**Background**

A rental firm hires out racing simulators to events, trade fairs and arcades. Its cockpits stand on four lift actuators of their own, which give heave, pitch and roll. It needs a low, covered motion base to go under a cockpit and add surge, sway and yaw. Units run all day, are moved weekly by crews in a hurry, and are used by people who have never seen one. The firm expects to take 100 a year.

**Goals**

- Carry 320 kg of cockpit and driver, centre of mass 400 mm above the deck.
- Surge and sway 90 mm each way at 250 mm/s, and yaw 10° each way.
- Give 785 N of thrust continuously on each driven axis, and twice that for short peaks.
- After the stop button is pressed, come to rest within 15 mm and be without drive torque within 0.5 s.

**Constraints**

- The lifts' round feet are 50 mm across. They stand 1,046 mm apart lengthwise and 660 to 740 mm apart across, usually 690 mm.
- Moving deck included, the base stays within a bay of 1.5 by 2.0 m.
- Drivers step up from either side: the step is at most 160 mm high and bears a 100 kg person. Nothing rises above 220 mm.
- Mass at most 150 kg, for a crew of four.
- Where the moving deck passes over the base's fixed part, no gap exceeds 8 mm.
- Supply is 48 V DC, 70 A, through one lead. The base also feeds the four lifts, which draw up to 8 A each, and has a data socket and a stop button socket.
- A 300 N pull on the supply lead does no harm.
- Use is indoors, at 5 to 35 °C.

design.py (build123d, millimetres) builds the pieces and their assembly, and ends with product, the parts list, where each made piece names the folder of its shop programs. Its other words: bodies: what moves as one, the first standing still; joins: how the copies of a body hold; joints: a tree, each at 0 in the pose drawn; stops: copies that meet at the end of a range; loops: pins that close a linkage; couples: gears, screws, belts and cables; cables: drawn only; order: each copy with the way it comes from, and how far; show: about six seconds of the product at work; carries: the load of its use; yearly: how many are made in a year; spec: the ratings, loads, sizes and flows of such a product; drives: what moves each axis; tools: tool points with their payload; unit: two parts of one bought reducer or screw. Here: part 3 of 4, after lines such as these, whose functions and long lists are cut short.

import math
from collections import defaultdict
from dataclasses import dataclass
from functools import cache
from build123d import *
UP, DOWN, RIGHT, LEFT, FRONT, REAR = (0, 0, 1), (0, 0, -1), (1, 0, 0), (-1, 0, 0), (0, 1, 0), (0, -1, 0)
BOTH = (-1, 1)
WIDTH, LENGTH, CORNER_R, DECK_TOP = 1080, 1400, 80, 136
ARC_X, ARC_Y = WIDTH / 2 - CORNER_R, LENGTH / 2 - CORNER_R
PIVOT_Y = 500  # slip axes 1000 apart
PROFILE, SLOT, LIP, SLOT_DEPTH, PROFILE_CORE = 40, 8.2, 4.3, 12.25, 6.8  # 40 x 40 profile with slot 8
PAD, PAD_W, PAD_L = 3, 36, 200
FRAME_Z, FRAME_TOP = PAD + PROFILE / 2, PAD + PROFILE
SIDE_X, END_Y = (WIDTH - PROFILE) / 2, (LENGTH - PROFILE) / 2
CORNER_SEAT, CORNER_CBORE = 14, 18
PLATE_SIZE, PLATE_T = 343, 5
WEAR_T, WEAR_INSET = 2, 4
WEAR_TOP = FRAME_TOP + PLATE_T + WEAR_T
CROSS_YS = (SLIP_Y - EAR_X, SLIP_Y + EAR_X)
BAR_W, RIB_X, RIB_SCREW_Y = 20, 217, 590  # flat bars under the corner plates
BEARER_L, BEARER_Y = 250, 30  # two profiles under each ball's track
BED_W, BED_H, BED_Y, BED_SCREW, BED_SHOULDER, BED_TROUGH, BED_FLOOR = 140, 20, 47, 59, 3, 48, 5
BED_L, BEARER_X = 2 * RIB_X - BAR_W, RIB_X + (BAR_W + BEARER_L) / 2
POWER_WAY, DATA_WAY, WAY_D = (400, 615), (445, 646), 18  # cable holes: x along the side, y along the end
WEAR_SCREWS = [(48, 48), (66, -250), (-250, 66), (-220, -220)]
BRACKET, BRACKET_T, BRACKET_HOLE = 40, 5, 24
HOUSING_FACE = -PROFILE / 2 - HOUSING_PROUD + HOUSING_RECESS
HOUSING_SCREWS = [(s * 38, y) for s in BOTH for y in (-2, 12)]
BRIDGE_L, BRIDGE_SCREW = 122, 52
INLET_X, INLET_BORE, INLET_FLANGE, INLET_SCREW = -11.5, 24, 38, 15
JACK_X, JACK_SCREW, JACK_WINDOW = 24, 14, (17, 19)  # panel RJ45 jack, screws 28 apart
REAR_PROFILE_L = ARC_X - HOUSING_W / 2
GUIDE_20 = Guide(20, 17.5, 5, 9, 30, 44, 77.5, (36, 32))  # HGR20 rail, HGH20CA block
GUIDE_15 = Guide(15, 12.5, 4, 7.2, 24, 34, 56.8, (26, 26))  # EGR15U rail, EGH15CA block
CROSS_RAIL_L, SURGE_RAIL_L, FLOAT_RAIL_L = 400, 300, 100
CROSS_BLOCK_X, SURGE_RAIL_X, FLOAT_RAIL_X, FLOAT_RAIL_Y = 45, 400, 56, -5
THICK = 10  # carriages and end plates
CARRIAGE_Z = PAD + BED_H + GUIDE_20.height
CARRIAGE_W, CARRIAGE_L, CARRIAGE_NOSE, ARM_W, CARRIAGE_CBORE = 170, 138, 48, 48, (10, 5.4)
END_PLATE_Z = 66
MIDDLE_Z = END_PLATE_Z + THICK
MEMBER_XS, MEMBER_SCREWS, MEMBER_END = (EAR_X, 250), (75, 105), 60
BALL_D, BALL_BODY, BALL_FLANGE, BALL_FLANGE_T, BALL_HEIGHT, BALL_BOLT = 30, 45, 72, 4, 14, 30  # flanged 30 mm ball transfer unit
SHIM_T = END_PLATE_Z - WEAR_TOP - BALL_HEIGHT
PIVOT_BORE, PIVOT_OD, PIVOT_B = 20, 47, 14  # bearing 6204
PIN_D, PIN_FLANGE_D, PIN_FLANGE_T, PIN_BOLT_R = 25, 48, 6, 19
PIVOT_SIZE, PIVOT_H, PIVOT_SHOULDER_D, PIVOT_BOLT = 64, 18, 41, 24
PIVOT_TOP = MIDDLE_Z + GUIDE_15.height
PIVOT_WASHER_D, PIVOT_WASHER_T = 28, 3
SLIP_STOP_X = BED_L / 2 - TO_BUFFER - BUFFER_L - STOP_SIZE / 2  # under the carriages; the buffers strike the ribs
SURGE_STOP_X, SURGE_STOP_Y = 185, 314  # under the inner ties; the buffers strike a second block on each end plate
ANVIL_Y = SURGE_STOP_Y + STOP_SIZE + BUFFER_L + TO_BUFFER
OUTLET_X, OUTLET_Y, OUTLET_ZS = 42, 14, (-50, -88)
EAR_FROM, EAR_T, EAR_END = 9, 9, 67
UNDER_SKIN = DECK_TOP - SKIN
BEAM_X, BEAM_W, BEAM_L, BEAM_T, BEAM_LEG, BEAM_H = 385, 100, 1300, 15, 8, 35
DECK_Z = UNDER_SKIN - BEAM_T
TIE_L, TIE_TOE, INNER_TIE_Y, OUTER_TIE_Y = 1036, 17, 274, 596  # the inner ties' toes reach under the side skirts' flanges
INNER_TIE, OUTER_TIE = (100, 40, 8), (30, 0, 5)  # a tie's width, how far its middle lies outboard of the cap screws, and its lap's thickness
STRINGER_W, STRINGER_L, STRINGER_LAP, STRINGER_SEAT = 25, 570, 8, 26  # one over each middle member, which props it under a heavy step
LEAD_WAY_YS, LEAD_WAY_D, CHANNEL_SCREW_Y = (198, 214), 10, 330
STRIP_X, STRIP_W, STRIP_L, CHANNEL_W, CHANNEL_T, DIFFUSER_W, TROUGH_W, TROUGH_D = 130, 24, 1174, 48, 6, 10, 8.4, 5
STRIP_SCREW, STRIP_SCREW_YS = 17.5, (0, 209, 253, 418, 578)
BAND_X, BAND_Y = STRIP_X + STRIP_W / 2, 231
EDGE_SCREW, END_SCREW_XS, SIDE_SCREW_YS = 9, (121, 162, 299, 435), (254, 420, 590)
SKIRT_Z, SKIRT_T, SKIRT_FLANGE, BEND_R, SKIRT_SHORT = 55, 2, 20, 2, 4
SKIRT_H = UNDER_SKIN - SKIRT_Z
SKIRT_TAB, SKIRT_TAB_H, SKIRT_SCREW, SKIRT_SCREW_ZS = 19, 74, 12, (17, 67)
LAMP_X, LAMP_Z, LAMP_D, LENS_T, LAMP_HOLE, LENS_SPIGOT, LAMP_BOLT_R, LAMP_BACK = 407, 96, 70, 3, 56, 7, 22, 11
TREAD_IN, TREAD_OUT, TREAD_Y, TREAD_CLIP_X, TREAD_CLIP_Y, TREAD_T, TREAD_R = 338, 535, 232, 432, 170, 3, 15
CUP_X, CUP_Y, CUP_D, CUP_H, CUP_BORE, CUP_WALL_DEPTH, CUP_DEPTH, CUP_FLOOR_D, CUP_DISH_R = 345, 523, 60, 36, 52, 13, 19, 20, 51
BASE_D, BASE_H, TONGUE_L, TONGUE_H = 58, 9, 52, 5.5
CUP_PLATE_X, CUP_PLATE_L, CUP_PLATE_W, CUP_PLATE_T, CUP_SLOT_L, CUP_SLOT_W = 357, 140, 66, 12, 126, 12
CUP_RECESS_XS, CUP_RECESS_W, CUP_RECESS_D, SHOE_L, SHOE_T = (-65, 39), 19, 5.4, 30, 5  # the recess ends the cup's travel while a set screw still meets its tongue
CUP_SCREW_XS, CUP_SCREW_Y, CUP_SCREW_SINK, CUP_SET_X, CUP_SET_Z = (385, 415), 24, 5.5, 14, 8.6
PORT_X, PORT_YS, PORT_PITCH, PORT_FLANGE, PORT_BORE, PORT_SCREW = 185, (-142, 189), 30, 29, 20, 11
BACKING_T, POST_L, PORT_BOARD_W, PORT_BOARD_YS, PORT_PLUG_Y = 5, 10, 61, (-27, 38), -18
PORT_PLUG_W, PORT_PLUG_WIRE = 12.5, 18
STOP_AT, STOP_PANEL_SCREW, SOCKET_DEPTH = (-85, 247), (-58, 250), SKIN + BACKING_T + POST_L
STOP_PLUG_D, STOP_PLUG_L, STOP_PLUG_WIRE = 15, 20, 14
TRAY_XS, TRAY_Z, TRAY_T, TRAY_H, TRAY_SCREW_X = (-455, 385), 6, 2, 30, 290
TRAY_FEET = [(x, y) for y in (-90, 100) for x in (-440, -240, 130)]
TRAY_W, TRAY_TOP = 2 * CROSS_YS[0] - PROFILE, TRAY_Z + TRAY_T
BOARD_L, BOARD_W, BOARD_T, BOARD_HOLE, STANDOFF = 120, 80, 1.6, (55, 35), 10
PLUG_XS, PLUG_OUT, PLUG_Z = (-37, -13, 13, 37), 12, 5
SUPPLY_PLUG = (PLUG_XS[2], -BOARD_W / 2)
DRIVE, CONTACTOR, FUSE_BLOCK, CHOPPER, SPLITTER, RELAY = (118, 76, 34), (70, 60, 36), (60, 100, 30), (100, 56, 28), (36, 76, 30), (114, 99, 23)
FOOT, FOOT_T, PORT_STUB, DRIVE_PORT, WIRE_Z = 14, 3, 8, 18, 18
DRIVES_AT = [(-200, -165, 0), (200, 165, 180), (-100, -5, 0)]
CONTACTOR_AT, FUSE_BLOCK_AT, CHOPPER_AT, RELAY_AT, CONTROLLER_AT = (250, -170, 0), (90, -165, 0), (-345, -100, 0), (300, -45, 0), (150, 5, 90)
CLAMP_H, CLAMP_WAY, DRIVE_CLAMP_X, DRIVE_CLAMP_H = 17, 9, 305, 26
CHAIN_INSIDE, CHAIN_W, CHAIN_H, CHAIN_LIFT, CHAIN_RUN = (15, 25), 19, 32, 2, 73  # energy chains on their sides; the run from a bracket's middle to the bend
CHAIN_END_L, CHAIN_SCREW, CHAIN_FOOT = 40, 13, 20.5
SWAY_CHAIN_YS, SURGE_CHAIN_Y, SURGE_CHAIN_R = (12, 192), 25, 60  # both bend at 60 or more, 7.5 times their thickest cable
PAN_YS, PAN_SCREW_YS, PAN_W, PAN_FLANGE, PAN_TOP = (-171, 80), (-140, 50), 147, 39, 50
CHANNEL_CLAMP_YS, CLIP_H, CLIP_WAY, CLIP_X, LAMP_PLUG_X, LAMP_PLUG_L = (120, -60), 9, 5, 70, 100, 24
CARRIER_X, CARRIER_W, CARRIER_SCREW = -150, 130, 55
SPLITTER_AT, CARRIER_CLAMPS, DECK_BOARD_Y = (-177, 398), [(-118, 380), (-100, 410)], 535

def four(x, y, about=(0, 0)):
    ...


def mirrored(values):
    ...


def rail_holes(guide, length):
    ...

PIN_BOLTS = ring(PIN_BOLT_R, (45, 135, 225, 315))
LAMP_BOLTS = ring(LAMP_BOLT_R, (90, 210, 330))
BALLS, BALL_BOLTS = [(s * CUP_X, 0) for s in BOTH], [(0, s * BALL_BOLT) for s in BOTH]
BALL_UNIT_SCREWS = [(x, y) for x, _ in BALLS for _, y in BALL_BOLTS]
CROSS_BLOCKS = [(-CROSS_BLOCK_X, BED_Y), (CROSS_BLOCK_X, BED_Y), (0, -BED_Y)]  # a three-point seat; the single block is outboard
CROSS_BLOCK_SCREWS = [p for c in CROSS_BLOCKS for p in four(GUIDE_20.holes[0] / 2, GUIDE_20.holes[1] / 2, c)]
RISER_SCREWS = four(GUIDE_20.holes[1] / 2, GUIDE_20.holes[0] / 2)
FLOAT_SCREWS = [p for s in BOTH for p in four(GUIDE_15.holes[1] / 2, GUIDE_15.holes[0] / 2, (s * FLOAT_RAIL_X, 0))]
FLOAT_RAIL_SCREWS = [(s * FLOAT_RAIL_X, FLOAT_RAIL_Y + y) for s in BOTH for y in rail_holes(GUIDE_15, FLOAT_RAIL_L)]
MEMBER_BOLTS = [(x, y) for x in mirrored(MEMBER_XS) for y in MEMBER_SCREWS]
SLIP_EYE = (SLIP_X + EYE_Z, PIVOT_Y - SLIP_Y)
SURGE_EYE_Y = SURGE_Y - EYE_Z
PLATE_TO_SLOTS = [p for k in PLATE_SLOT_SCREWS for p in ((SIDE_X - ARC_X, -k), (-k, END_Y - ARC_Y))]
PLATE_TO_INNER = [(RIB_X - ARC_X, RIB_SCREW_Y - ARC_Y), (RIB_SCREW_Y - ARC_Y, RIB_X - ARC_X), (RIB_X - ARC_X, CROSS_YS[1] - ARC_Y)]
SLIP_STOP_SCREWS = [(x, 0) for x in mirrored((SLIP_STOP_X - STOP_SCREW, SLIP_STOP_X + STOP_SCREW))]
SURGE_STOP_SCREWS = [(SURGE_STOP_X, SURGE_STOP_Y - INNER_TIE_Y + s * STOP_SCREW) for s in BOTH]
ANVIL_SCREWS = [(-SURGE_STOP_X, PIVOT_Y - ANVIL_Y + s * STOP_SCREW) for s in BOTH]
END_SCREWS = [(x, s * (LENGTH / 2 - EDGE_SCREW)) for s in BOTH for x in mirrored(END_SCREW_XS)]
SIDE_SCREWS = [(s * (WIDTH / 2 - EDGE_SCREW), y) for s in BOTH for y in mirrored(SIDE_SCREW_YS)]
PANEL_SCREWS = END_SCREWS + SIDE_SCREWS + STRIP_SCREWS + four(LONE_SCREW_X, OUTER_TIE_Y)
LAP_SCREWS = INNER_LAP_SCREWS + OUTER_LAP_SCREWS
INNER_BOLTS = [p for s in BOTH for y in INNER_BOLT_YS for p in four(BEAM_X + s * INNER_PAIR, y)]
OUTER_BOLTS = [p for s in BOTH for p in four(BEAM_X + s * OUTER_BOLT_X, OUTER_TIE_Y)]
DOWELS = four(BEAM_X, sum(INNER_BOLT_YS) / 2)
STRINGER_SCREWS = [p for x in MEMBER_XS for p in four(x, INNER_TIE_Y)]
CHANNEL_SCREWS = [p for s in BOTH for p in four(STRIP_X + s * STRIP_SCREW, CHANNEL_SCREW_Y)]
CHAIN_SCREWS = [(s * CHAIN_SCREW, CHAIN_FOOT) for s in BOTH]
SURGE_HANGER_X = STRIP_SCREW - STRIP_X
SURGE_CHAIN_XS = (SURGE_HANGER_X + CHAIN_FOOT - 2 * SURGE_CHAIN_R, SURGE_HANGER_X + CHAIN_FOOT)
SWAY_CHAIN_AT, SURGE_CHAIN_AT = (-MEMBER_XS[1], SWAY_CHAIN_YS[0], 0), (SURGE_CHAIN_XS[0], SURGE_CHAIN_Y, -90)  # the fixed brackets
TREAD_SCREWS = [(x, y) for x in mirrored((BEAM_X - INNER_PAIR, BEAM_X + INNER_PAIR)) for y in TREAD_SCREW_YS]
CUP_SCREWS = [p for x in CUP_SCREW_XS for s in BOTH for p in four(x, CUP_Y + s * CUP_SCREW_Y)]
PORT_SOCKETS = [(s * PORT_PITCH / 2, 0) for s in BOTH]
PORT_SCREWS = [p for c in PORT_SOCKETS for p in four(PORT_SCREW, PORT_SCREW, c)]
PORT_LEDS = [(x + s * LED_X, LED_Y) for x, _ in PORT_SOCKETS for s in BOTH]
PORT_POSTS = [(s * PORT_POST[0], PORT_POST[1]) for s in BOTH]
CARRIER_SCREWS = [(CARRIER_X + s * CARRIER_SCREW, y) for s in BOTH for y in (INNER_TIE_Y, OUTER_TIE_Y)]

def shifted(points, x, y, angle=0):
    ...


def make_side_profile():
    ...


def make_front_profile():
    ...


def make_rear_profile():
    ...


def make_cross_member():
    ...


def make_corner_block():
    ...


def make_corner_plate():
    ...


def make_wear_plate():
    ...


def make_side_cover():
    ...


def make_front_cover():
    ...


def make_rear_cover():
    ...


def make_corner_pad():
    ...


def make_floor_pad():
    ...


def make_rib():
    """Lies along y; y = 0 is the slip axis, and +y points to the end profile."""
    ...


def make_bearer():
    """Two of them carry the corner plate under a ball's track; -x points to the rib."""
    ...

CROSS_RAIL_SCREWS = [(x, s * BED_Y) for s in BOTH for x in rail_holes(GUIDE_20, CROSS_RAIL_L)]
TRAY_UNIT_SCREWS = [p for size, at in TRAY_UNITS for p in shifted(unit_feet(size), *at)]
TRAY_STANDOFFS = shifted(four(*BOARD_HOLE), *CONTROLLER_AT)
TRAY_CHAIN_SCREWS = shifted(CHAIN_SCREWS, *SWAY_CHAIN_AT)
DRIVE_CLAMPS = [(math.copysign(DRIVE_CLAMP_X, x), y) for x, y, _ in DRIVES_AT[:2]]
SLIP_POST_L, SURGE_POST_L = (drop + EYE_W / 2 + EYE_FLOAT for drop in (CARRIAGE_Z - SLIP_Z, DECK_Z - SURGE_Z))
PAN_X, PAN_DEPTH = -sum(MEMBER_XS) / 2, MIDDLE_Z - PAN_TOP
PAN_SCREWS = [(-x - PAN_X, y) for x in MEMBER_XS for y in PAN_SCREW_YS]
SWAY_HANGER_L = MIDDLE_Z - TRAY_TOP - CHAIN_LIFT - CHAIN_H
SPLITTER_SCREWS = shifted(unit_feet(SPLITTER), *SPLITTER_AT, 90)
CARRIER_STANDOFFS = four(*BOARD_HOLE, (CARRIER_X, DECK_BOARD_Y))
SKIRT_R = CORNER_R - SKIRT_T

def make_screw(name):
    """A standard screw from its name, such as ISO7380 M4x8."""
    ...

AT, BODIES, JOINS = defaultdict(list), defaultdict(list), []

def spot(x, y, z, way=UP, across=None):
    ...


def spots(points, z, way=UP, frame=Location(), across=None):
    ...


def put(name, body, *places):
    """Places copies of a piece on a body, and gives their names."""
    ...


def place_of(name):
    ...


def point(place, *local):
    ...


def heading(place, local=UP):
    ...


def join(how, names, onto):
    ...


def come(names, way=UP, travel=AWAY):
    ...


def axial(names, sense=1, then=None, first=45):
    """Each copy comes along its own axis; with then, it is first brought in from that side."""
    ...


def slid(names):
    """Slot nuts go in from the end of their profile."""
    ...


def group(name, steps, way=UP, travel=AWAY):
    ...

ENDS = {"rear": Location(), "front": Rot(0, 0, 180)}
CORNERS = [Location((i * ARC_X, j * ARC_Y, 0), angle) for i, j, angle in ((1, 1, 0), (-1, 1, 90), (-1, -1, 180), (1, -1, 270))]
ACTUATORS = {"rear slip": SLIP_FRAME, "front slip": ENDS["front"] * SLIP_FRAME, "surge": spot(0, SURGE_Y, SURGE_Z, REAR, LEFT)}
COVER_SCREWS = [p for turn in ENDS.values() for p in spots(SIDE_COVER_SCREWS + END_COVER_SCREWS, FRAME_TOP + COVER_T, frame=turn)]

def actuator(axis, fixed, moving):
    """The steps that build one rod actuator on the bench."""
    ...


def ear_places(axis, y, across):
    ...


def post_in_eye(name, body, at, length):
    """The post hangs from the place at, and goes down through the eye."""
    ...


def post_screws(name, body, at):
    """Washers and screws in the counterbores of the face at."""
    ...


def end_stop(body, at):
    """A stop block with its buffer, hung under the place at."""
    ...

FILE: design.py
def floor_frame():
    """Profiles with their slot nuts, corner blocks, ribs, rail beds, corner plates and pads."""
    body, steps = "floor", []
    plate_screws = [p for c in CORNERS for p in spots(PLATE_TO_SLOTS + PLATE_TO_INNER, FRAME_TOP + PLATE_T, frame=c)]
    slot_screws = [p.position for p in plate_screws + COVER_SCREWS] + [Vector(s * BRIDGE_SCREW, -END_Y, 0) for s in BOTH]
    ears = [p for axis in ("rear slip", "front slip") for p in ear_places(axis, EAR_FROM, RIGHT)]

    def top_nuts(test, across):
        return put("Slot nut M6", body, *[spot(p.X, p.Y, FRAME_TOP, UP, across) for p in slot_screws if test(round(p.X), round(p.Y))])

    def lined(member):
        """The supply and data cables pass the rear members through bushes."""
        y = place_of(member[0]).position.Y
        return axial(join("press", put("Member bush", body, *[spot(x, y - PROFILE / 2, FRAME_Z, REAR) for x, _ in (POWER_WAY, DATA_WAY)]), member)) if y < 0 else []

    # Cross members with ribs, bearers and rail beds
    for end, turn in ENDS.items():
        s = 1 if end == "front" else -1
        outer = put("Cross member", body, Pos(0, s * CROSS_YS[1], FRAME_Z))
        nuts = top_nuts(lambda x, y: y == s * CROSS_YS[1], RIGHT) + put("Slot nut M8", body, *[p for p in ears if round(p.position.Y) == s * CROSS_YS[1]])
        bay = come(outer) + slid(nuts) + lined(outer)
        for i in BOTH:
            rib = put("Rib", body, Location((i * RIB_X, s * PIVOT_Y, PAD), 90 - 90 * s))
            own = come(rib)
            if (i, s) == (1, -1):
                own += axial(join("press", put("Bar bush", body, *[spot(BED_L / 2, -y, FRAME_Z, LEFT) for _, y in (POWER_WAY, DATA_WAY)]), rib))
            for j in BOTH:
                at = Location((i * BEARER_X, s * PIVOT_Y + j * BEARER_Y, 0), 90 - 90 * i)
                bearer = put("Bearer", body, at * Pos(0, 0, FRAME_Z))
                own += group(f"{end} bearer {i} {j}", come(bearer) + come(join("glue", put("Floor pad", body, at), bearer), DOWN) + (lined(bearer) if i > 0 else []))
                own += axial(put("Bearer screw", body, spot(i * BED_L / 2, s * PIVOT_Y + j * BEARER_Y, FRAME_Z, (-i, 0, 0))))
            bay += group(f"{end} rib {i}", own)
            bay += axial(put("Rib screw", body, spot(i * RIB_X, s * (CROSS_YS[1] - PROFILE / 2), FRAME_Z, (0, -s, 0))))
        at = turn * Pos(0, -PIVOT_Y, PAD)
        bed, seats = put("Rail bed", body, at), [at * Pos(0, j * BED_Y, BED_H) for j in BOTH]
        bay += group(end + " rails", come(bed) + come(put("Cross rail", body, *seats))
                     + come(put("Rail screw", body, *spots(CROSS_RAIL_SCREWS, BED_H + GUIDE_20.seat, frame=at)))
                     + come(put("Guide block", end + " carriage", *[at * Location((x, y, BED_H), 180 * (x < 0)) for x, y in CROSS_BLOCKS]), RIGHT, 400)
                     + come(join("glue", put("Floor pad", body, *[seat * Pos(0, 0, -BED_H - PAD) for seat in seats]), bed), DOWN))
        bay += axial(put("Bed screw", body, *[at * spot(i * (RIB_X + BAR_W / 2), j * BED_SCREW, BED_H / 2, (i, 0, 0)) for i, j in four(1, 1)]))
        steps += group(end + " bay", bay)
        face = s * (CROSS_YS[0] - PROFILE / 2)
        nuts = (top_nuts(lambda x, y: y == s * CROSS_YS[0], RIGHT) + put("Slot nut M8", body, *[p for p in ears if round(p.position.Y) == s * CROSS_YS[0]])
                + put("Slot nut M8", body, *[spot(i * (WIDTH / 2 - PROFILE - BRACKET_HOLE), face, FRAME_Z, (0, -s, 0), RIGHT) for i in BOTH])
                + put("Slot nut M6", body, *[spot(i * TRAY_SCREW_X, face, FRAME_Z, (0, -s, 0), RIGHT) for i in BOTH]))
        inner = put("Cross member", body, Pos(0, s * CROSS_YS[0], FRAME_Z))
        steps += group(end + " inner member", come(inner) + slid(nuts) + lined(inner))

    # Outer profiles and corner blocks
    inner_x, inner_y = WIDTH / 2 - PROFILE, TRAY_W / 2
    for i in BOTH:
        side = put("Side profile", body, Location((i * SIDE_X, 0, FRAME_Z), 90))
        nuts = top_nuts(lambda x, y: x == i * SIDE_X, FRONT) + put("Slot nut M8", body, *[spot(i * inner_x, s * (inner_y - BRACKET_HOLE), FRAME_Z, (-i, 0, 0), FRONT) for s in BOTH])
        steps += group(f"side {i}", come(side) + slid(nuts) + come(join("glue", put("Floor pad", body, Location((i * SIDE_X, 0, 0), 90)), side), DOWN))
    for i, s in four(1, 1):
        steps += come(put("Corner bracket", body, spot(i * inner_x, s * inner_y, FRAME_Z, (0, 0, i * s), (-i, 0, 0))))
        steps += axial(put("Bracket screw", body, spot(i * (inner_x - BRACKET_HOLE), s * (inner_y - BRACKET_T), FRAME_Z, (0, -s, 0))), then=UP, first=60)
        steps += axial(put("Bracket screw", body, spot(i * (inner_x - BRACKET_T), s * (inner_y - BRACKET_HOLE), FRAME_Z, (-i, 0, 0))), then=UP, first=60)
    steps += group("front end", come(put("Front profile", body, Pos(0, END_Y, FRAME_Z))) + slid(top_nuts(lambda x, y: y == END_Y, RIGHT)))
    for i in BOTH:
        rear = put("Rear profile", body, Location((i * (ARC_X - REAR_PROFILE_L / 2), -END_Y, FRAME_Z), 90 - 90 * i))
        steps += group(f"rear end {i}", come(rear) + slid(top_nuts(lambda x, y: y == -END_Y and x * i > 0, RIGHT)))
    blocks = put("Corner block", body, *[c * Pos(0, 0, PAD) for c in CORNERS])
    axis = CORNER_R - PROFILE / 2
    steps += come(blocks) + axial(put("Corner screw", body, *[c * p for c in CORNERS for p in (spot(CORNER_SEAT, axis, FRAME_Z, RIGHT), spot(axis, CORNER_SEAT, FRAME_Z, FRONT))]))
    steps += come(join("glue", put("Corner pad", body, *CORNERS), blocks), DOWN)

    # Socket housing
    at = Pos(0, -END_Y, PAD)
    inlet, jack = at * spot(INLET_X, HOUSING_FACE, PROFILE / 2, REAR, UP), at * spot(JACK_X, HOUSING_FACE, PROFILE / 2, REAR, RIGHT)
    socket, data = put("Power inlet", body, inlet), put("Data jack", body, jack)
    steps += group("socket housing", come(put("Socket housing", body, at))
                   + come(socket, REAR) + come(data + join("press", put("Jack shield", body, jack * Pos(0, 0, 3)), data), REAR)
                   + axial(put("Socket screw", body, *spots(four(INLET_SCREW, INLET_SCREW), 3, frame=inlet), *spots([(0, s * JACK_SCREW) for s in BOTH], 3, frame=jack)))
                   + come(join("press", put("Inlet cap", body, inlet), socket), REAR)
                   + come(put("Housing bridge", body, at * Pos(0, 0, PROFILE)))
                   + come(put("Housing screw", body, *spots(HOUSING_SCREWS, PROFILE + PLATE_T, frame=at))))
    steps += come(put("Corner plate", body, *[c * Pos(0, 0, FRAME_TOP) for c in CORNERS]))
    steps += come(put("Plate screw", body, *plate_screws, *spots([(s * BRIDGE_SCREW, -END_Y) for s in BOTH], FRAME_TOP + PLATE_T)))
    steps += come(put("Wear plate", body, *[c * Pos(0, 0, WEAR_TOP - WEAR_T) for c in CORNERS]))
    return steps + come(put("Wear plate screw", body, *[p for c in CORNERS for p in spots(WEAR_SCREWS, WEAR_TOP, frame=c)]))


def controller(name, body, at):
    """A controller board with its plugs, and its four screws."""
    board, way = put("Controller board", body, at), heading(at)
    seats = {(x, s * BOARD_W / 2): at * Location((x, s * BOARD_W / 2, BOARD_T), 90 - 90 * s) for s in BOTH for x in PLUG_XS}
    plugs = put("Supply plug", body, seats.pop(SUPPLY_PLUG)) + put("Board plug", body, *seats.values())
    return group(name, come(board) + come(join("solder", plugs, board), way), way) + come(put("Board screw", body, *spots(four(*BOARD_HOLE), BOARD_T, frame=at)), way)


def on_tray(x, y, angle):
    return Location((x, y, TRAY_TOP), angle)


FLOOR_BOARD = on_tray(*CONTROLLER_AT) * Pos(0, 0, STANDOFF - TRAY_T)
DECK_BOARD = spot(CARRIER_X, DECK_BOARD_Y, DECK_Z - STANDOFF, DOWN, RIGHT)
DECK_SPLITTER = spot(*SPLITTER_AT, DECK_Z - TRAY_T, DOWN, FRONT)
SWAY_CHAIN = (on_tray(*SWAY_CHAIN_AT), spot(SWAY_CHAIN_AT[0], SWAY_CHAIN_YS[1], MIDDLE_Z - SWAY_HANGER_L, DOWN, RIGHT))  # the fixed and the moving bracket
SURGE_CHAIN = (Location((*SURGE_CHAIN_AT[:2], PAN_TOP), SURGE_CHAIN_AT[2]), spot(SURGE_CHAIN_XS[1], SURGE_CHAIN_Y, PAN_TOP + CHAIN_LIFT + CHAIN_H, DOWN, REAR))
SWAY_HANGER, SURGE_HANGER = (chain[1] * spot(0, CHAIN_FOOT, 0, DOWN, RIGHT) for chain in (SWAY_CHAIN, SURGE_CHAIN))


def hung_bracket(body, at):
    return axial(put("Chain bracket", body, at)) + axial(put("Long clamp screw", body, *spots(CHAIN_SCREWS, CLAMP_H, frame=at)))


def electronics():
    body = "floor"
    tray = put("Tray", body, Pos(0, 0, TRAY_Z))
    inserts = (put("Standoff", body, *spots(TRAY_STANDOFFS, TRAY_Z)) + put("Clinch nut M4", body, *spots(TRAY_UNIT_SCREWS, TRAY_Z, DOWN))
               + put("Clinch nut M5", body, *spots(TRAY_CHAIN_SCREWS + DRIVE_CLAMPS, TRAY_Z, DOWN)))
    return (group("tray", come(tray) + come(join("press", inserts, tray) + join("glue", put("Tray foot", body, *spots(TRAY_FEET, TRAY_Z)), tray), DOWN))
            + axial(put("Tray screw", body, *[spot(x, y, FRAME_Z, (0, -math.copysign(1, y), 0)) for x, y in four(TRAY_SCREW_X, TRAY_W / 2 - TRAY_T)]), then=UP)
            + come(put("Servo drive", body, *[on_tray(*at) for at in DRIVES_AT]) + put("Contactor", body, on_tray(*CONTACTOR_AT))
                   + put("Fuse block", body, on_tray(*FUSE_BLOCK_AT)) + put("Brake chopper", body, on_tray(*CHOPPER_AT))
                   + put("Safety relay", body, on_tray(*RELAY_AT)) + put("Chain bracket", body, SWAY_CHAIN[0])
                   + put("Drive clamp", body, *[on_tray(*at, drive[2]) for at, drive in zip(DRIVE_CLAMPS, DRIVES_AT)]))
            + come(put("Unit screw", body, *spots(TRAY_UNIT_SCREWS, TRAY_TOP + FOOT_T)) + put("Clamp screw", body, *spots(TRAY_CHAIN_SCREWS, TRAY_TOP + CLAMP_H))
                   + put("Long clamp screw", body, *spots(DRIVE_CLAMPS, TRAY_TOP + DRIVE_CLAMP_H)))
            + controller("floor controller", body, FLOOR_BOARD))


def slip_stage(end):
    """One slip actuator, and the carriage that it pushes."""
    axis, body, at = end + " slip", end + " carriage", ENDS[end] * Pos(0, -PIVOT_Y, 0)
    top, under = CARRIAGE_Z + THICK, at * Pos(0, 0, CARRIAGE_Z)
    return (group(axis + " actuator", actuator(axis, "floor", body) + post_in_eye("Slip post", body, under * Pos(*SLIP_EYE), SLIP_POST_L))
            + come(put("Frame screw", "floor", *ear_places(axis, EAR_FROM + EAR_T, RIGHT)))
            + group(body, come(put("Carriage", body, under)) + come(put("Pivot pin", body, under), DOWN)
                    + axial(put("Pin screw", body, *spots(PIN_BOLTS, -PIN_FLANGE_T, DOWN, under)))
                    + [step for i in BOTH for step in end_stop(body, under * Location((i * SLIP_STOP_X, 0, 0), 90 - 90 * i))]
                    + come(put("Frame screw", body, *spots(SLIP_STOP_SCREWS, top, frame=at))))
            + come(put("Carriage screw", body, *spots(CROSS_BLOCK_SCREWS, top - CARRIAGE_CBORE[1], frame=at)))
            + post_screws("Slip post screw", body, at * Pos(*SLIP_EYE, top)))


def floor_covers():
    body, (right, left) = "floor", (turn * Pos(0, 0, FRAME_TOP) for turn in ENDS.values())
    return come(put("Side cover", body, right, left) + put("Front cover", body, right) + put("Rear cover", body, left)) + come(put("Plate screw", body, *COVER_SCREWS))


def middle_frame():
    body, steps = "middle frame", []
    ends = {end: turn * Pos(0, -PIVOT_Y, 0) for end, turn in ENDS.items()}
    for end, at in ends.items():
        plate = put(end.capitalize() + " end plate", body, at * Pos(0, 0, END_PLATE_Z))
        seats = spots(BALLS, END_PLATE_Z - SHIM_T, UP, at, RIGHT)
        own = (come(plate) + come(put("Ball shim", body, *seats), DOWN) + come(put("Ball unit", body, *seats), DOWN)
               + axial(put("Ball unit screw", body, *spots(BALL_UNIT_SCREWS, END_PLATE_Z - SHIM_T - BALL_FLANGE_T, DOWN, at)))
               + come(put("Stop block", body, at * Location((-SURGE_STOP_X, PIVOT_Y - ANVIL_Y, MIDDLE_Z), -90)))
               + axial(put("Frame screw", body, *spots(ANVIL_SCREWS, END_PLATE_Z, DOWN, at))))
        holder, race = (body if end == "rear" else "float"), at * Pos(0, 0, PIVOT_TOP - PIVOT_B)
        bearing = put("Pivot inner ring", end + " carriage", race) + put("Pivot outer ring", holder, race)
        if end == "rear":
            housing = put("Pivot housing", body, at * spot(0, 0, MIDDLE_Z + THICK + PIVOT_H, DOWN, RIGHT))
            own += (come(put("Pivot spacer", body, at * Pos(0, 0, MIDDLE_Z))) + group("rear pivot", come(housing) + come(bearing, DOWN))
                    + axial(put("Rear pivot screw", body, *spots(four(PIVOT_BOLT, PIVOT_BOLT), END_PLATE_Z, DOWN, at))))
        else:
            housing = put("Pivot housing", holder, at * Pos(0, 0, PIVOT_TOP - PIVOT_H))
            own += (come(put("Float rail", body, *spots([(s * FLOAT_RAIL_X, FLOAT_RAIL_Y) for s in BOTH], MIDDLE_Z, UP, at, REAR)))
                    + come(put("Float rail screw", body, *spots(FLOAT_RAIL_SCREWS, MIDDLE_Z + GUIDE_15.seat, frame=at)))
                    + come(put("Float block", holder, *spots([(s * FLOAT_RAIL_X, 0) for s in BOTH], MIDDLE_Z, UP, at, REAR)), FRONT)
                    + group("front pivot", come(housing) + come(bearing) + come(put("Float plate", holder, at * Pos(0, 0, PIVOT_TOP)))
                            + come(put("Front pivot screw", holder, *spots(four(PIVOT_BOLT, PIVOT_BOLT), PIVOT_TOP + THICK, frame=at))))
                    + come(put("Float screw", holder, *spots(FLOAT_SCREWS, PIVOT_TOP + THICK, frame=at))))
        steps += group(end + " end plate", own)
    bolts = [p for at in ends.values() for p in spots(MEMBER_BOLTS, END_PLATE_Z, DOWN, at)]
    slots = [p.position for p in bolts + ear_places("surge", EAR_FROM, FRONT)]
    pan_screws, hung = shifted(PAN_SCREWS, PAN_X, 0), point(SWAY_HANGER, 0, 0, 0)[:2]
    for x in mirrored(MEMBER_XS):
        nuts = put("Slot nut M8", body, *[spot(x, p.Y, MIDDLE_Z, DOWN, FRONT) for p in slots if round(p.X) == x])
        for name, screws in (("Slot nut M5", pan_screws), ("Slot nut M6", [hung])):
            nuts += put(name, body, *spots([p for p in screws if p[0] == x], MIDDLE_Z, DOWN, across=FRONT))
        steps += group(f"middle member {x}", come(put("Middle member", body, Location((x, 0, MIDDLE_Z + PROFILE / 2), 90))) + slid(nuts))
    pan, screws = put("Loop pan", body, Pos(PAN_X, 0, PAN_TOP)), shifted(CHAIN_SCREWS, *SURGE_CHAIN_AT)
    return (steps + axial(put("Frame screw", body, *bolts))
            + group("surge actuator", actuator("surge", body, "deck"), DOWN)
            + axial(put("Frame screw", body, *ear_places("surge", EAR_FROM + EAR_T, FRONT)))
            + come(put("Sway hanger", body, SWAY_HANGER), DOWN) + axial(put("Hanger screw", body, spot(*hung, MIDDLE_Z - SWAY_HANGER_L, DOWN))) + hung_bracket(body, SWAY_CHAIN[1])
            + group("loop pan", come(pan) + axial(join("press", put("Clinch nut M5", body, *spots(screws, PAN_TOP - TRAY_T, DOWN)), pan))
                    + come(put("Chain bracket", body, SURGE_CHAIN[0])) + come(put("Clamp screw", body, *spots(screws, PAN_TOP + CLAMP_H))), DOWN)
            + axial(put("Pan screw", body, *spots(pan_screws, MIDDLE_Z - TRAY_T, DOWN))))


def clamps(points, z):
    """Twin cable clamps under a face at z, for cables along y."""
    return axial(put("Cable clamp", "deck", *spots(points, z, DOWN, across=FRONT))) + axial(put("Clamp screw", "deck", *spots(points, z - CLAMP_H, DOWN)))


def deck_electronics():
    body, under = "deck", DECK_Z - TRAY_T
    carrier = put("Carrier", body, Pos(0, 0, under))
    above = put("Standoff", body, *spots(CARRIER_STANDOFFS, DECK_Z, DOWN)) + put("Clinch nut M4", body, *spots(SPLITTER_SCREWS, DECK_Z)) + put("Clinch nut M5", body, *spots(CARRIER_CLAMPS, DECK_Z))
    return (come(carrier) + come(join("press", above, carrier)) + come(join("press", put("Clinch nut M5", body, *spots(CARRIER_SCREWS, under, DOWN)), carrier), DOWN)
            + come(put("Lift splitter", body, DECK_SPLITTER), DOWN) + axial(put("Unit screw", body, *spots(SPLITTER_SCREWS, under - FOOT_T, DOWN)))
            + clamps(CARRIER_CLAMPS, under) + controller("deck controller", body, DECK_BOARD))


TIE_EDGE_Y, TIE_MIDDLE_Z = OUTER_TIE_Y + OUTER_TIE[0] / 2, UNDER_SKIN - BEAM_T / 2


def ties(end):
    """The inner tie with its end stop, and the outer one with what holds the lights' leads."""
    body, turn = "deck", ENDS[end] * Rot(0, 0, 180)
    at = turn * Pos(0, INNER_TIE_Y, UNDER_SKIN)
    inner, outer = put("Inner tie", body, at), put("Outer tie", body, turn * Pos(0, OUTER_TIE_Y, UNDER_SKIN))
    name, x = ("Cable clip", CLIP_X) if end == "front" else ("Lamp plug", LAMP_PLUG_X)
    return (group(end + " inner tie", come(inner) + end_stop(body, turn * Location((SURGE_STOP_X, SURGE_STOP_Y, DECK_Z), 90))
                  + come(put("Stop screw", body, *spots(SURGE_STOP_SCREWS, 0, frame=at))))
            + group(end + " outer tie", come(outer) + axial(join("glue", put(name, body, *spots([(s * x, TIE_EDGE_Y) for s in BOTH], TIE_MIDDLE_Z, FRONT, turn, RIGHT)), outer))))

def deck_frame():
    """Beams with their rails, the surge post, ties, stringers and light strips, on to the middle frame: a rigid frame before any panel is on."""
    body, steps, beams = "deck", [], []
    for i in BOTH:
        beams += put("Deck beam", body, Location((i * BEAM_X, 0, UNDER_SKIN), 90 - 90 * i))
        dowels = put("Dowel", body, *spots([p for p in DOWELS if p[0] * i > 0], DECK_Z))
        beam = come(beams[-1:]) + come(join("press", dowels, beams[-1:]))
        for s in BOTH:
            at = spot(i * SURGE_RAIL_X, s * PIVOT_Y, DECK_Z, DOWN, (0, -s, 0))
            beam += (come(put("Surge rail", body, at), DOWN)
                     + axial(put("Rail screw", body, *spots([(x, 0) for x in rail_holes(GUIDE_20, SURGE_RAIL_L)], GUIDE_20.seat, frame=at)))
                     + come(put("Guide block", "middle frame", at), (0, s, 0)))
        risers = [(i * SURGE_RAIL_X, s * PIVOT_Y) for s in BOTH]
        steps += come(put("Riser", "middle frame", *spots(risers, MIDDLE_Z))) + group(f"deck beam {i}", beam)
        steps += axial(put("Riser screw", "middle frame", *spots([p for c in risers for p in shifted(RISER_SCREWS, *c)], END_PLATE_Z, DOWN)))
    steps += post_in_eye("Surge post", body, Pos(0, SURGE_EYE_Y, DECK_Z), SURGE_POST_L) + ties("rear")
    steps += group("front ties", group("deck electronics", deck_electronics()) + ties("front") + come(put("Carrier screw", body, *spots(CARRIER_SCREWS, UNDER_SKIN))))
    steps += come(put("Tie bolt", body, *spots(INNER_BOLTS, UNDER_SKIN)) + put("Tie screw", body, *spots(OUTER_BOLTS, UNDER_SKIN)))
    steps += axial(put("Lap nut", body, *spots(INNER_BOLTS, DECK_Z, DOWN))) + post_screws("Post screw", body, Pos(0, SURGE_EYE_Y, UNDER_SKIN))
    for x in mirrored(MEMBER_XS):
        stringer = put("Stringer", body, Pos(x, 0, UNDER_SKIN))
        ways = spots([(x - STRINGER_W / 2, y) for y in LEAD_WAY_YS], TIE_MIDDLE_Z, LEFT)
        steps += group(f"stringer {x}", come(stringer) + axial(join("press", put("Lead bush", body, *ways), stringer))) if abs(x) == MEMBER_XS[0] else come(stringer)
    steps += come(put("Tie screw", body, *spots(STRINGER_SCREWS, UNDER_SKIN)))
    for i in BOTH:
        channel = put("Light channel", body, Pos(i * STRIP_X, 0, UNDER_SKIN - CHANNEL_T))
        own = (come(channel) + come(join("glue", put("LED tape", body, Pos(i * STRIP_X, 0, DECK_TOP - TROUGH_D)), channel))
               + come(join("glue", put("Diffuser", body, Pos(i * STRIP_X, 0, UNDER_SKIN)), channel))
               + clamps([(i * STRIP_X - STRIP_SCREW, y) for y in CHANNEL_CLAMP_YS], UNDER_SKIN - CHANNEL_T))
        if i < 0:
            own += (come(put("Surge hanger", body, SURGE_HANGER), DOWN) + hung_bracket(body, SURGE_CHAIN[1])
                    + come(put("Channel screw", body, *spots([(SURGE_HANGER_X, SURGE_CHAIN_Y + s * CHAIN_SCREW) for s in BOTH], UNDER_SKIN))))
        steps += group(f"light strip {i}", own)
    return steps + come(put("Channel screw", body, *spots(CHANNEL_SCREWS, UNDER_SKIN)))


PORTS = [Location((i * PORT_X, y, 0), 180 * (y < 0)) for i in BOTH for y in PORT_YS]
PORT_BOARD_Z = UNDER_SKIN - BACKING_T - POST_L - BOARD_T
LAMPS = [spot(s * LAMP_X, -LENGTH / 2, LAMP_Z, FRONT, LEFT) for s in BOTH]


def flipped(i, j):
    """A flat panel in the quarter with the signs i and j."""
    return spot(0, 0, UNDER_SKIN if i == j else DECK_TOP, (0, 0, i * j), (i, 0, 0))


def deck_cover():
    """The wired deck frame first gets the ring of skirts and corner panels. The other five panels are hatches: each goes on by itself, once its leads are plugged in."""
    body, steps = "deck", []
    walls = [("Rear skirt", 0, LENGTH, ARC_X, END_SCREW_XS), ("Side skirt", 90, WIDTH, ARC_Y, SIDE_SCREW_YS), ("Front skirt", 180, LENGTH, ARC_X, END_SCREW_XS), ("Side skirt", 270, WIDTH, ARC_Y, SIDE_SCREW_YS)]
    for k, c in enumerate(CORNERS):
        at, inner = c * Pos(0, 0, SKIRT_Z), SKIRT_R - SKIRT_T
        corner = put("Skirt corner", body, at)
        nuts = put("Clinch nut M4", body, *[at * p for z in SKIRT_SCREW_ZS for p in (spot(inner, -SKIRT_SCREW, z, LEFT), spot(-SKIRT_SCREW, inner, z, REAR))])
        steps += group(f"skirt corner {k}", come(corner) + axial(join("press", nuts, corner), then=UP, first=10))
    for name, angle, span, half, nuts in walls:
        at = Rot(0, 0, angle) * Pos(0, -span / 2, SKIRT_Z)
        wall = put(name, body, at)
        own = come(wall) + axial(join("press", put("Clinch nut M4", body, *spots([(x, EDGE_SCREW) for x in mirrored(nuts)], SKIRT_H - SKIRT_T, DOWN, at)), wall))
        if name == "Rear skirt":
            own += (come(put("Lamp lens", body, *LAMPS), REAR) + come(put("Lamp module", body, *[p * Pos(0, 0, SKIRT_T) for p in LAMPS]), FRONT)
                    + axial(put("Lamp screw", body, *[p for lamp in LAMPS for p in spots(LAMP_BOLTS, LAMP_BACK, frame=lamp)])))
        steps += group(f"skirt {angle}", own, heading(at, REAR))
        steps += axial(put("Panel screw", body, *[at * spot(s * (half - SKIRT_SCREW), 0, z, REAR) for s in BOTH for z in SKIRT_SCREW_ZS]))
    in_ring = [p for p in END_SCREWS + SIDE_SCREWS if abs(p[0]) > BAND_X]
    steps = group("skirt ring", steps + come(put("Corner panel", body, *[flipped(i, j) for i, j in four(1, 1)])) + come(put("Panel screw", body, *spots(in_ring, DECK_TOP))))
    for i in BOTH:
        own = come(put("Side panel", body, flipped(i, 1)))
        for k, at in enumerate(p for p in PORTS if p.position.X * i > 0):
            seats = spots(PORT_SOCKETS, DECK_TOP, frame=at, across=RIGHT)
            sockets = put("Lift power socket", body, seats[0]) + put("Lift signal socket", body, seats[1])
            board, face = put("Port board", body, at * Pos(0, 0, PORT_BOARD_Z)), PORT_BOARD_Z + BOARD_T
            lamps = put("Green lamp", body, *spots(PORT_LEDS[::2], face, frame=at)) + put("Red lamp", body, *spots(PORT_LEDS[1::2], face, frame=at))
            join("solder", sockets, board)
            own += (come(put("Port backing", body, at * Pos(0, 0, UNDER_SKIN - BACKING_T)), DOWN) + come(sockets)
                    + come(put("Port screw", body, *spots(PORT_SCREWS, DECK_TOP + 3, frame=at), *spots(PORT_POSTS, DECK_TOP, frame=at)))
                    + come(put("Port post", body, *spots(PORT_POSTS, face, frame=at)), DOWN)
                    + group(f"port board {i} {k}", come(board) + come(join("solder", lamps, board))
                            + come(join("solder", put("Port plug", body, at * Pos(0, PORT_PLUG_Y, PORT_BOARD_Z)), board), DOWN), DOWN)
                    + axial(put("Board screw", body, *spots(PORT_POSTS, PORT_BOARD_Z, DOWN, at)))
                    + come(join("press", put("Socket cap", body, *seats), sockets)))
        steps += group(f"side panel {i}", own)
    seat, screws = Location((*STOP_AT, DECK_TOP), 90), four(PORT_SCREW, PORT_SCREW, STOP_AT)
    socket = put("Stop socket", body, seat)
    steps += group("front panel", come(put("Front panel", body, flipped(1, 1))) + come(socket) + come(put("Port screw", body, *spots(screws, DECK_TOP + 3)))
                   + axial(put("Socket nut", body, *spots(screws, UNDER_SKIN, DOWN))) + come(join("press", put("Socket cap", body, seat), socket))
                   + come(join("solder", put("Stop plug", body, seat * Pos(0, 0, -SOCKET_DEPTH)), socket), DOWN))
    steps += come(put("Rear panel", body, flipped(-1, -1)) + put("Centre panel", body, flipped(1, 1)))
    in_hatches = [p for p in PANEL_SCREWS if p not in in_ring] + [STOP_PANEL_SCREW]
    return steps + come(put("Panel screw", body, *spots(in_hatches, DECK_TOP)) + put("Lap screw", body, *spots(LAP_SCREWS, DECK_TOP)))


def deck_fittings():
    body, top = "deck", DECK_TOP + CUP_PLATE_T
    steps = come(put("Tread plate", body, *[t * Pos(0, 0, DECK_TOP) for t in ENDS.values()])) + come(put("Tread screw", body, *spots(TREAD_SCREWS, DECK_TOP + TREAD_T)))
    for i, j in four(1, 1):
        at = Location((i * CUP_X, j * CUP_Y, 0), 90 - 90 * i)
        shoe = DECK_TOP + CUP_RECESS_D - SHOE_T
        steps += group(f"cup {i} {j}", come(put("Cup shoe", body, at * Pos(0, 0, shoe))) + axial(put("Cup stud", body, at * spot(0, 0, shoe, DOWN)))
                       + come(put("Cup plate", body, at * Pos(CUP_PLATE_X - CUP_X, 0, DECK_TOP))) + come(put("Cup base", body, at * Pos(0, 0, top)))
                       + come(put("Cup", body, at * Pos(0, 0, top + BASE_H)))
                       + axial(put("Cup set screw", body, *[at * spot(s * CUP_SET_X, 0.1 - CUP_SLOT_W / 2 - 25, DECK_TOP + CUP_SET_Z, REAR) for s in BOTH])))
    return steps + come(put("Cup plate screw", body, *spots(CUP_SCREWS, top - CUP_SCREW_SINK)))


def upper_frames():
    pivots = [(end + " carriage", turn * Pos(0, -PIVOT_Y, PIVOT_TOP)) for end, turn in ENDS.items()]
    return (group("upper frames", middle_frame() + deck_frame())
            + come([n for body, at in pivots for n in put("Pivot washer", body, at)])
            + come([n for body, at in pivots for n in put("Pivot top screw", body, at * Pos(0, 0, PIVOT_WASHER_T))]))


ORDER = floor_frame() + electronics() + slip_stage("rear") + slip_stage("front") + floor_covers() + upper_frames() + deck_cover() + deck_fittings()


# ======================================================================== Cables
SAME, LAST = object(), object()  # a corner's coordinate that is that of the corner before, or of the cable's end


def cable(d, *corners, finish="black rubber"):
    """A cable through corners (x, y, z) or (x, y, z, bend radius); a name among them is the body that carries the next ones."""
    body, marks, at = "floor", [], corners[-1]
    for c in corners:
        if isinstance(c, str):
            body = c
        else:
            at = [before if v is SAME else last if v is LAST else v for v, before, last in zip(c[:3], at, corners[-1])]
            marks.append((body, Vector(*at), c[3] if len(c) > 3 else 3.2 * d))
    ways = [(b[1] - a[1]).normalized() for a, b in zip(marks, marks[1:])]
    through = [(*marks[0][:2], ways[0])]
    for (body, p, radius), before, after in zip(marks[1:], ways, ways[1:]):
        run = radius * math.tan(math.radians(before.get_angle(after)) / 2)
        for q, way in ((p - before * run, before), (p + after * run, after)):
            if (q - through[-1][1]).dot(way) > 1:
                through.append((body, q, way))
    through.append((*marks[-1][:2], ways[-1]))
    return {"d": d, "finish": finish, "through": [[body, [round(v, 1) for v in p], [round(v, 3) for v in way]] for body, p, way in through]}


def terminals(name, size, copy=0):
    """Gives a terminal of a boxed unit by its end and its place across."""
    return lambda end, across, z=WIRE_Z: point(AT[name][copy], end * (size[0] / 2 + PORT_STUB), across, z)


def plug(board, edge, k):
    return point(board, PLUG_XS[k], edge * (BOARD_W / 2 + PLUG_OUT), BOARD_T + PLUG_Z)


def outlet(axis, k):
    """A motor's power plug (0) or encoder plug (1)."""
    return point(ACTUATORS[axis], OUTLET_X, OUTLET_Y, OUTLET_ZS[k])


def lift_port(k, across, side):
    return point(PORTS[k], across, PORT_PLUG_Y + side * PORT_PLUG_W / 2, PORT_BOARD_Z - PORT_PLUG_WIRE)


contactor, fuses, chopper = terminals("Contactor", CONTACTOR), terminals("Fuse block", FUSE_BLOCK), terminals("Brake chopper", CHOPPER)
splitter, relay = terminals("Lift splitter", SPLITTER), terminals("Safety relay", RELAY)
rear_drive, front_drive, surge_drive = (terminals("Servo drive", DRIVE, k) for k in range(3))
SIGNAL_Z, STOP_LOOP_Z, BUS_Z = TRAY_TOP + 8, TRAY_TOP + 28, WIRE_Z - 4  # signals pass under the power cables, the stop button's over them
CARRIER_CLAMP_Z, CHANNEL_CLAMP_Z = DECK_Z - TRAY_T - CLAMP_H / 2, UNDER_SKIN - CHANNEL_T - CLAMP_H / 2
LEFT_CLAMP_X, RIGHT_CLAMP_X, TAPE_Z = -STRIP_X - STRIP_SCREW, STRIP_X - STRIP_SCREW, DECK_TOP - TROUGH_D + 0.7
IN_CHAIN = {"motor": (3.5, 0), "encoder": (3.5, 8), "data": (3.5, -8), "plus": (-4, 0), "minus": (-4, 8), "stop": (-4, -8), "links": (0, 0)}  # aside and up from the middle


def chain_point(brackets, k, way, name, x):
    aside, up = IN_CHAIN[name]
    return point(brackets[k], way * x, way * aside, CHAIN_H / 2 + (up, -up)[k])


def in_chain(brackets, way, body, name, lead):
    """A cable's corners from lead before the fixed bracket, and round the chain's bend, which lies that way along the brackets' x."""
    fixed, moving = (chain_point(brackets, k, way, name, 0) for k in (0, 1))
    radius = math.dist(fixed[:2], moving[:2]) / 2
    first, second = ((*chain_point(brackets, k, way, name, CHAIN_RUN + radius), radius) for k in (0, 1))
    return [chain_point(brackets, 0, way, name, -CHAIN_END_L / 2 - lead), first, body, second]


def in_sway_chain(name):
    return in_chain(SWAY_CHAIN, -1, "middle frame", name, 12)


def in_both_chains(name):
    """Along the sway chain, up to the pan and along the surge chain."""
    return [*in_sway_chain(name), (-201 + IN_CHAIN[name][0], SAME, SAME), (SAME, 152, SAME), *in_chain(SURGE_CHAIN, 1, "deck", name, 45)]


def chain_links(brackets, way, body):
    return cable(CHAIN_W, *in_chain(brackets, way, body, "links", -CHAIN_END_L), chain_point(brackets, 1, way, "links", CHAIN_END_L / 2), finish="black plastic")


def to_right_ports(across, y, side):
    """From the splitter, through both inner stringers, to the clamps under the right light channel."""
    return [splitter(-1, across), (SAME, 340, SAME), (SAME, 290, 109), (SAME, y, SAME), (-125, SAME, SAME), (-82, SAME, TIE_MIDDLE_Z), (72, SAME, SAME),
            (RIGHT_CLAMP_X + side * CLAMP_WAY, SAME, CHANNEL_CLAMP_Z)]


def service_loop(clamp_y, turn_y, port):
    """Past a lift port and back to its plug, so that the side panel lifts far enough to unplug it."""
    return [(SAME, clamp_y - 15, SAME), (SAME, turn_y, LAST), (LAST, SAME, SAME), port]


# 48 V, 70 A: external supply > power inlet > 2 x 10 mm2 > contactor (100 A, closes through its precharge resistor) > fuse block > three servo drives and the brake chopper
#   (15 A fuses), and by two 6 mm2 cores (40 A fuse) the splitter on the deck, which has a 10 A breaker for each lift port.
# Load: 3 x 5.5 A (motors at 785 N and full speed) + 4 x 5.5 A (lifts) + 2 A = 40.5 A; with all at their peak, 3 x 11 + 4 x 8 + 2 = 67 A.
# The external supply isolates the mains and holds the main fuse; nothing in the base is above 56 V, so its metal needs no protective earth.
# 48 V, 2 A: taken before the contactor, for the safety relay, the contactor's coil and both controller boards; each board makes 12 V (lights, RUN, TORQUE) and 3.3 V (logic).
# Each 400 W motor and its encoder has its own drive, by one 8 mm and one 6 mm cable. The encoders count turns while the power is off, so an axis knows its place
#   without a homing run, and its drive brings it to rest by 90 mm. The level axes have no brakes; a drive without power shorts its motor's windings.
# At 785 N a motor gives 55% of its rated torque; its heat goes through its mount into the frame, and each stroke changes the air by the slit under the skirt.
# The data jack brings CAN and ground only, from the external controller; the floor board passes it to the drives and, by the deck's data cable, to the deck board and the four lift ports.
# The stop button plugs into the deck's stop socket; its two closed contacts reach the safety relay by a cable of their own, and the relay tests them for shorts.
#   On a stop it drops RUN at once (the drives brake within 9 mm), and 0.3 s later TORQUE (safe torque off) and the contactor, whose coil has its own suppressor.
#   The floor board's OUT1 resets it, which it takes only while the contactor's mirror contact shows that the main contact has opened.
# The button, the supply and their leads belong to the full system and lie outside the base. All that runs in the chains is chain cable.
CABLES = [
    # Supply and data on the tray
    cable(14, (INLET_X, HOUSING_FACE + 25 - END_Y, FRAME_Z), (SAME, -POWER_WAY[1], SAME), (POWER_WAY[0], SAME, SAME), (SAME, LAST, SAME), contactor(1, -15, WIRE_Z - 3)),  # inlet to contactor
    cable(6, (JACK_X, HOUSING_FACE + 24 - END_Y, FRAME_Z), (SAME, -DATA_WAY[1], SAME), (DATA_WAY[0], SAME, SAME), (SAME, LAST, SAME), plug(FLOOR_BOARD, -1, 3)),  # data jack to floor board
    cable(14, contactor(-1, -15), fuses(1, -20)),  # contactor to fuse block
    cable(5, contactor(1, 10), (380, SAME, SAME), (SAME, LAST, LAST), plug(FLOOR_BOARD, -1, 2)),  # logic supply
    cable(5, plug(FLOOR_BOARD, -1, 0), relay(-1, 13, BUS_Z)),  # the relay's supply and reset, RUN and TORQUE
    cable(5, relay(-1, -40, BUS_Z), (185, SAME, SAME), (SAME, LAST, LAST), contactor(-1, 15)),  # contactor coil and mirror contact
    cable(7, fuses(-1, -DRIVE_PORT), rear_drive(1, -DRIVE_PORT)),  # rear drive supply
    cable(7, fuses(-1, -9), (-30, SAME, SAME), (SAME, LAST, SAME), chopper(1, -15)),  # brake chopper
    cable(7, fuses(-1, 11), (-8, SAME, SAME), (SAME, LAST, SAME), surge_drive(1, -DRIVE_PORT)),  # surge drive supply
    cable(7, fuses(-1, 41), (27, SAME, SAME), (SAME, LAST, SAME), front_drive(1, -DRIVE_PORT)),  # front drive supply
    cable(5, plug(FLOOR_BOARD, 1, 0), (80, SAME, SAME), (45, SAME, SIGNAL_Z), (SAME, -85, SAME), (-70, SAME, SAME), (SAME, LAST, SAME), (-95, SAME, SAME), (-120, SAME, LAST),
          rear_drive(1, DRIVE_PORT, BUS_Z)),  # rear drive bus
    cable(5, plug(FLOOR_BOARD, 1, 1), (80, SAME, SAME), (50, LAST, SIGNAL_Z), (-5, SAME, SAME), (-25, SAME, LAST), surge_drive(1, DRIVE_PORT, BUS_Z)),  # surge drive bus
    cable(5, plug(FLOOR_BOARD, 1, 3), (70, SAME, SAME), (SAME, LAST, LAST), front_drive(1, DRIVE_PORT, BUS_Z)),  # front drive bus
    # Motors and encoders
    *[cable(d, drive(-1, across), (s * x, SAME, SAME), (LAST, s * y, LAST), outlet(axis, k))
      for axis, drive, s in (("rear slip", rear_drive, -1), ("front slip", front_drive, 1)) for k, (d, across, x, y) in enumerate(((8, -DRIVE_PORT, 340, 215), (6, DRIVE_PORT, 365, 200)))],
    cable(8, surge_drive(-1, -DRIVE_PORT), (-179, SAME, SAME), *in_sway_chain("motor"), (-212, SAME, SAME), (-160, 208, LAST), (-110, LAST, SAME), outlet("surge", 0)),
    cable(6, surge_drive(-1, DRIVE_PORT), (-185, SAME, SAME), *in_sway_chain("encoder"), (-218, SAME, SAME), (-180, 230, LAST), (-130, LAST, SAME), outlet("surge", 1)),
    chain_links(SWAY_CHAIN, -1, "middle frame"),
    chain_links(SURGE_CHAIN, 1, "deck"),
    # Up to the deck, and under it
    *[cable(7, fuses(-1, across), (x, SAME, SAME), (SAME, y, SAME), (-130, SAME, SAME), (-180, SAME, TRAY_TOP + CHAIN_H / 2 + IN_CHAIN[core][1]), *in_both_chains(core),
            (SAME, 65 + 5 * side, SAME), (CARRIER_CLAMPS[0][0] + side * CLAMP_WAY, 115 + 5 * side, 97), (SAME, 320, SAME), (SAME, 355, CARRIER_CLAMP_Z), (SAME, turn, SAME), (LAST, SAME, LAST), splitter(1, end))
      for core, across, x, y, side, turn, end in (("plus", 21, 2, 45, 1, 457, -18), ("minus", 31, 11, 54, -1, 448, -8))],  # deck power
    cable(6, plug(FLOOR_BOARD, 1, 2), (80, SAME, SAME), (35, 45, SIGNAL_Z), (-175, SAME, SAME), *in_both_chains("data"), (SAME, 75, SAME), (-97, 125, 86), (SAME, 320, SAME),
          (CARRIER_CLAMPS[1][0] + CLAMP_WAY, 375, CARRIER_CLAMP_Z), (SAME, 440, SAME), (LAST, 468, LAST), plug(DECK_BOARD, 1, 3)),  # deck data
    cable(5, relay(-1, -25, BUS_Z), (220, SAME, SAME), (185, SAME, STOP_LOOP_Z), (38, SAME, SAME), (SAME, 63, SAME), (-60, SAME, SAME), (-110, SAME, SIGNAL_Z), (-175, SAME, SAME),
          *in_both_chains("stop"), (SAME, 70, SAME), (LAST, 125, 86), (SAME, 180, SAME), (SAME, 215, LAST),
          (STOP_AT[0], STOP_AT[1] - STOP_PLUG_D / 2, DECK_TOP - SOCKET_DEPTH - STOP_PLUG_WIRE)),  # stop button
    cable(5, "deck", plug(DECK_BOARD, 1, 0), (SAME, 474, SAME), (LAST, 445, LAST), splitter(1, -30)),  # lift bus
    cable(8, "deck", splitter(-1, 30), (SAME, 340, SAME), (LEFT_CLAMP_X + CLAMP_WAY, 300, SAME), (SAME, 185, SAME), (SAME, 140, CHANNEL_CLAMP_Z),
          *service_loop(CHANNEL_CLAMP_YS[0], 55, lift_port(1, -5, -1))),  # front left lift port
    cable(8, "deck", splitter(-1, 20.5), (SAME, 185, SAME), (SAME, 140, CHANNEL_CLAMP_Z), (SAME, 20, SAME), (LEFT_CLAMP_X + CLAMP_WAY, -30, SAME),
          *service_loop(CHANNEL_CLAMP_YS[1], -195, lift_port(0, 5, 1))),  # rear left lift port
    cable(8, "deck", *to_right_ports(10, LEAD_WAY_YS[1], 1), *service_loop(CHANNEL_CLAMP_YS[0], 55, lift_port(3, 0, -1))),  # front right lift port
    cable(8, "deck", *to_right_ports(-10, LEAD_WAY_YS[0], -1), *service_loop(CHANNEL_CLAMP_YS[1], -195, lift_port(2, 0, 1))),  # rear right lift port
    cable(3, "deck", plug(DECK_BOARD, -1, 0), (SAME, 650, SAME), (LAST, SAME, LAST), (-STRIP_X, STRIP_L / 2, TAPE_Z)),  # left light strip
    cable(3, "deck", plug(DECK_BOARD, -1, 1), (SAME, TIE_EDGE_Y + CLIP_WAY, SAME), (-120, SAME, SAME), (-95, SAME, TIE_MIDDLE_Z), (95, SAME, SAME), (LAST, SAME, LAST),
          (STRIP_X, STRIP_L / 2, TAPE_Z)),  # right light strip
    # The round lamps take their 12 V from the strips' rear ends, by plugs under the rear panel
    *[cable(3, "deck", (s * STRIP_X, -STRIP_L / 2, TAPE_Z), (SAME, LAST, SAME), (s * (LAMP_PLUG_X + LAMP_PLUG_L / 2), -TIE_EDGE_Y - CLIP_WAY, TIE_MIDDLE_Z)) for s in BOTH],
    *[cable(3, "deck", (s * (LAMP_PLUG_X - LAMP_PLUG_L / 2), -TIE_EDGE_Y - CLIP_WAY, TIE_MIDDLE_Z), (s * 75, SAME, SAME), (SAME, -658, SAME), (LAST, SAME, LAST), point(lamp, 0, 0, LAMP_BACK))
      for s, lamp in zip(BOTH, LAMPS)],
]


def copies(name, piece):
    return [at * piece for at in AT[name]]


STANDARD = {
    "Bearer screw": "ISO10642 M8x35", "Rib screw": "ISO7380 M8x50", "Rail screw": "ISO4762 M5x20", "Bed screw": "ISO4762 M8x35",
    "Bracket screw": "ISO7380 M8x16", "Corner screw": "ISO4762 M8x30", "Socket screw": "ISO7380 M3x8", "Housing screw": "ISO10642 M4x12",
    "Plate screw": "ISO10642 M6x16", "Wear plate screw": "ISO7380 M3x6", "Tray screw": "ISO7380 M6x12", "Unit screw": "ISO7380 M4x8",
    "Clamp screw": "ISO4762 M5x22", "Long clamp screw": "ISO4762 M5x30", "Hanger screw": "ISO10642 M6x45", "Pan screw": "ISO7380 M5x12",
    "Board screw": "ISO7380 M3x6", "Ball unit screw": "ISO7380 M4x16", "Ball nut screw": "ISO4762 M5x20", "Tip screw": "ISO7380 M5x20",
    "Mount screw": "ISO4762 M4x25", "Motor screw": "ISO4762 M5x16", "Tie rod": "ROD M5x318", "Frame screw": "ISO10642 M8x20",
    "Pin screw": "ISO4762 M5x16", "Carriage screw": "ISO4762 M5x10", "Slip post screw": "ISO7380 M6x16", "Post screw": "ISO7380 M6x20",
    "Eye screw": "ISO7380 M6x12", "Rear pivot screw": "ISO10642 M6x35", "Front pivot screw": "ISO10642 M6x25", "Float rail screw": "ISO4762 M4x16",
    "Float screw": "ISO10642 M4x14", "Pivot top screw": "ISO7380 M8x16", "Riser screw": "ISO4762 M5x28", "Carrier screw": "ISO10642 M5x20",
    "Stop screw": "ISO10642 M8x25", "Tie bolt": "ISO10642 M6x25", "Tie screw": "ISO10642 M5x14", "Channel screw": "ISO10642 M4x12",
    "Panel screw": "ISO7380 M4x8", "Lamp screw": "ISO7380 M3x10", "Port screw": "ISO7380 M3x10", "Lap screw": "ISO4762 M6x16",
    "Tread screw": "ISO7380 M5x16", "Cup stud": "ISO4026 M6x30", "Cup set screw": "ISO4026 M4x25", "Cup plate screw": "ISO4762 M5x20",
}


def screws(name):
    return copies(name, make_screw(STANDARD[name]))


if __name__ == "__main__":
    assembly = Compound(children=[
        *copies("Side profile", make_side_profile()),  # Side profile
        *copies("Front profile", make_front_profile()),  # Front profile
        *copies("Rear profile", make_rear_profile()),  # Rear profile
        *copies("Cross member", make_cross_member()),  # Cross member
        *copies("Corner block", make_corner_block()),  # Corner block
        *copies("Corner plate", make_corner_plate()),  # Corner plate
        *copies("Wear plate", make_wear_plate()),  # Wear plate
        *copies("Side cover", make_side_cover()),  # Side cover
        *copies("Front cover", make_front_cover()),  # Front cover
        *copies("Rear cover", make_rear_cover()),  # Rear cover
        *copies("Corner pad", make_corner_pad()),  # Corner pad
        *copies("Floor pad", make_floor_pad()),  # Floor pad
        *copies("Rib", make_rib()),  # Rib
        *copies("Bearer", make_bearer()),  # Bearer
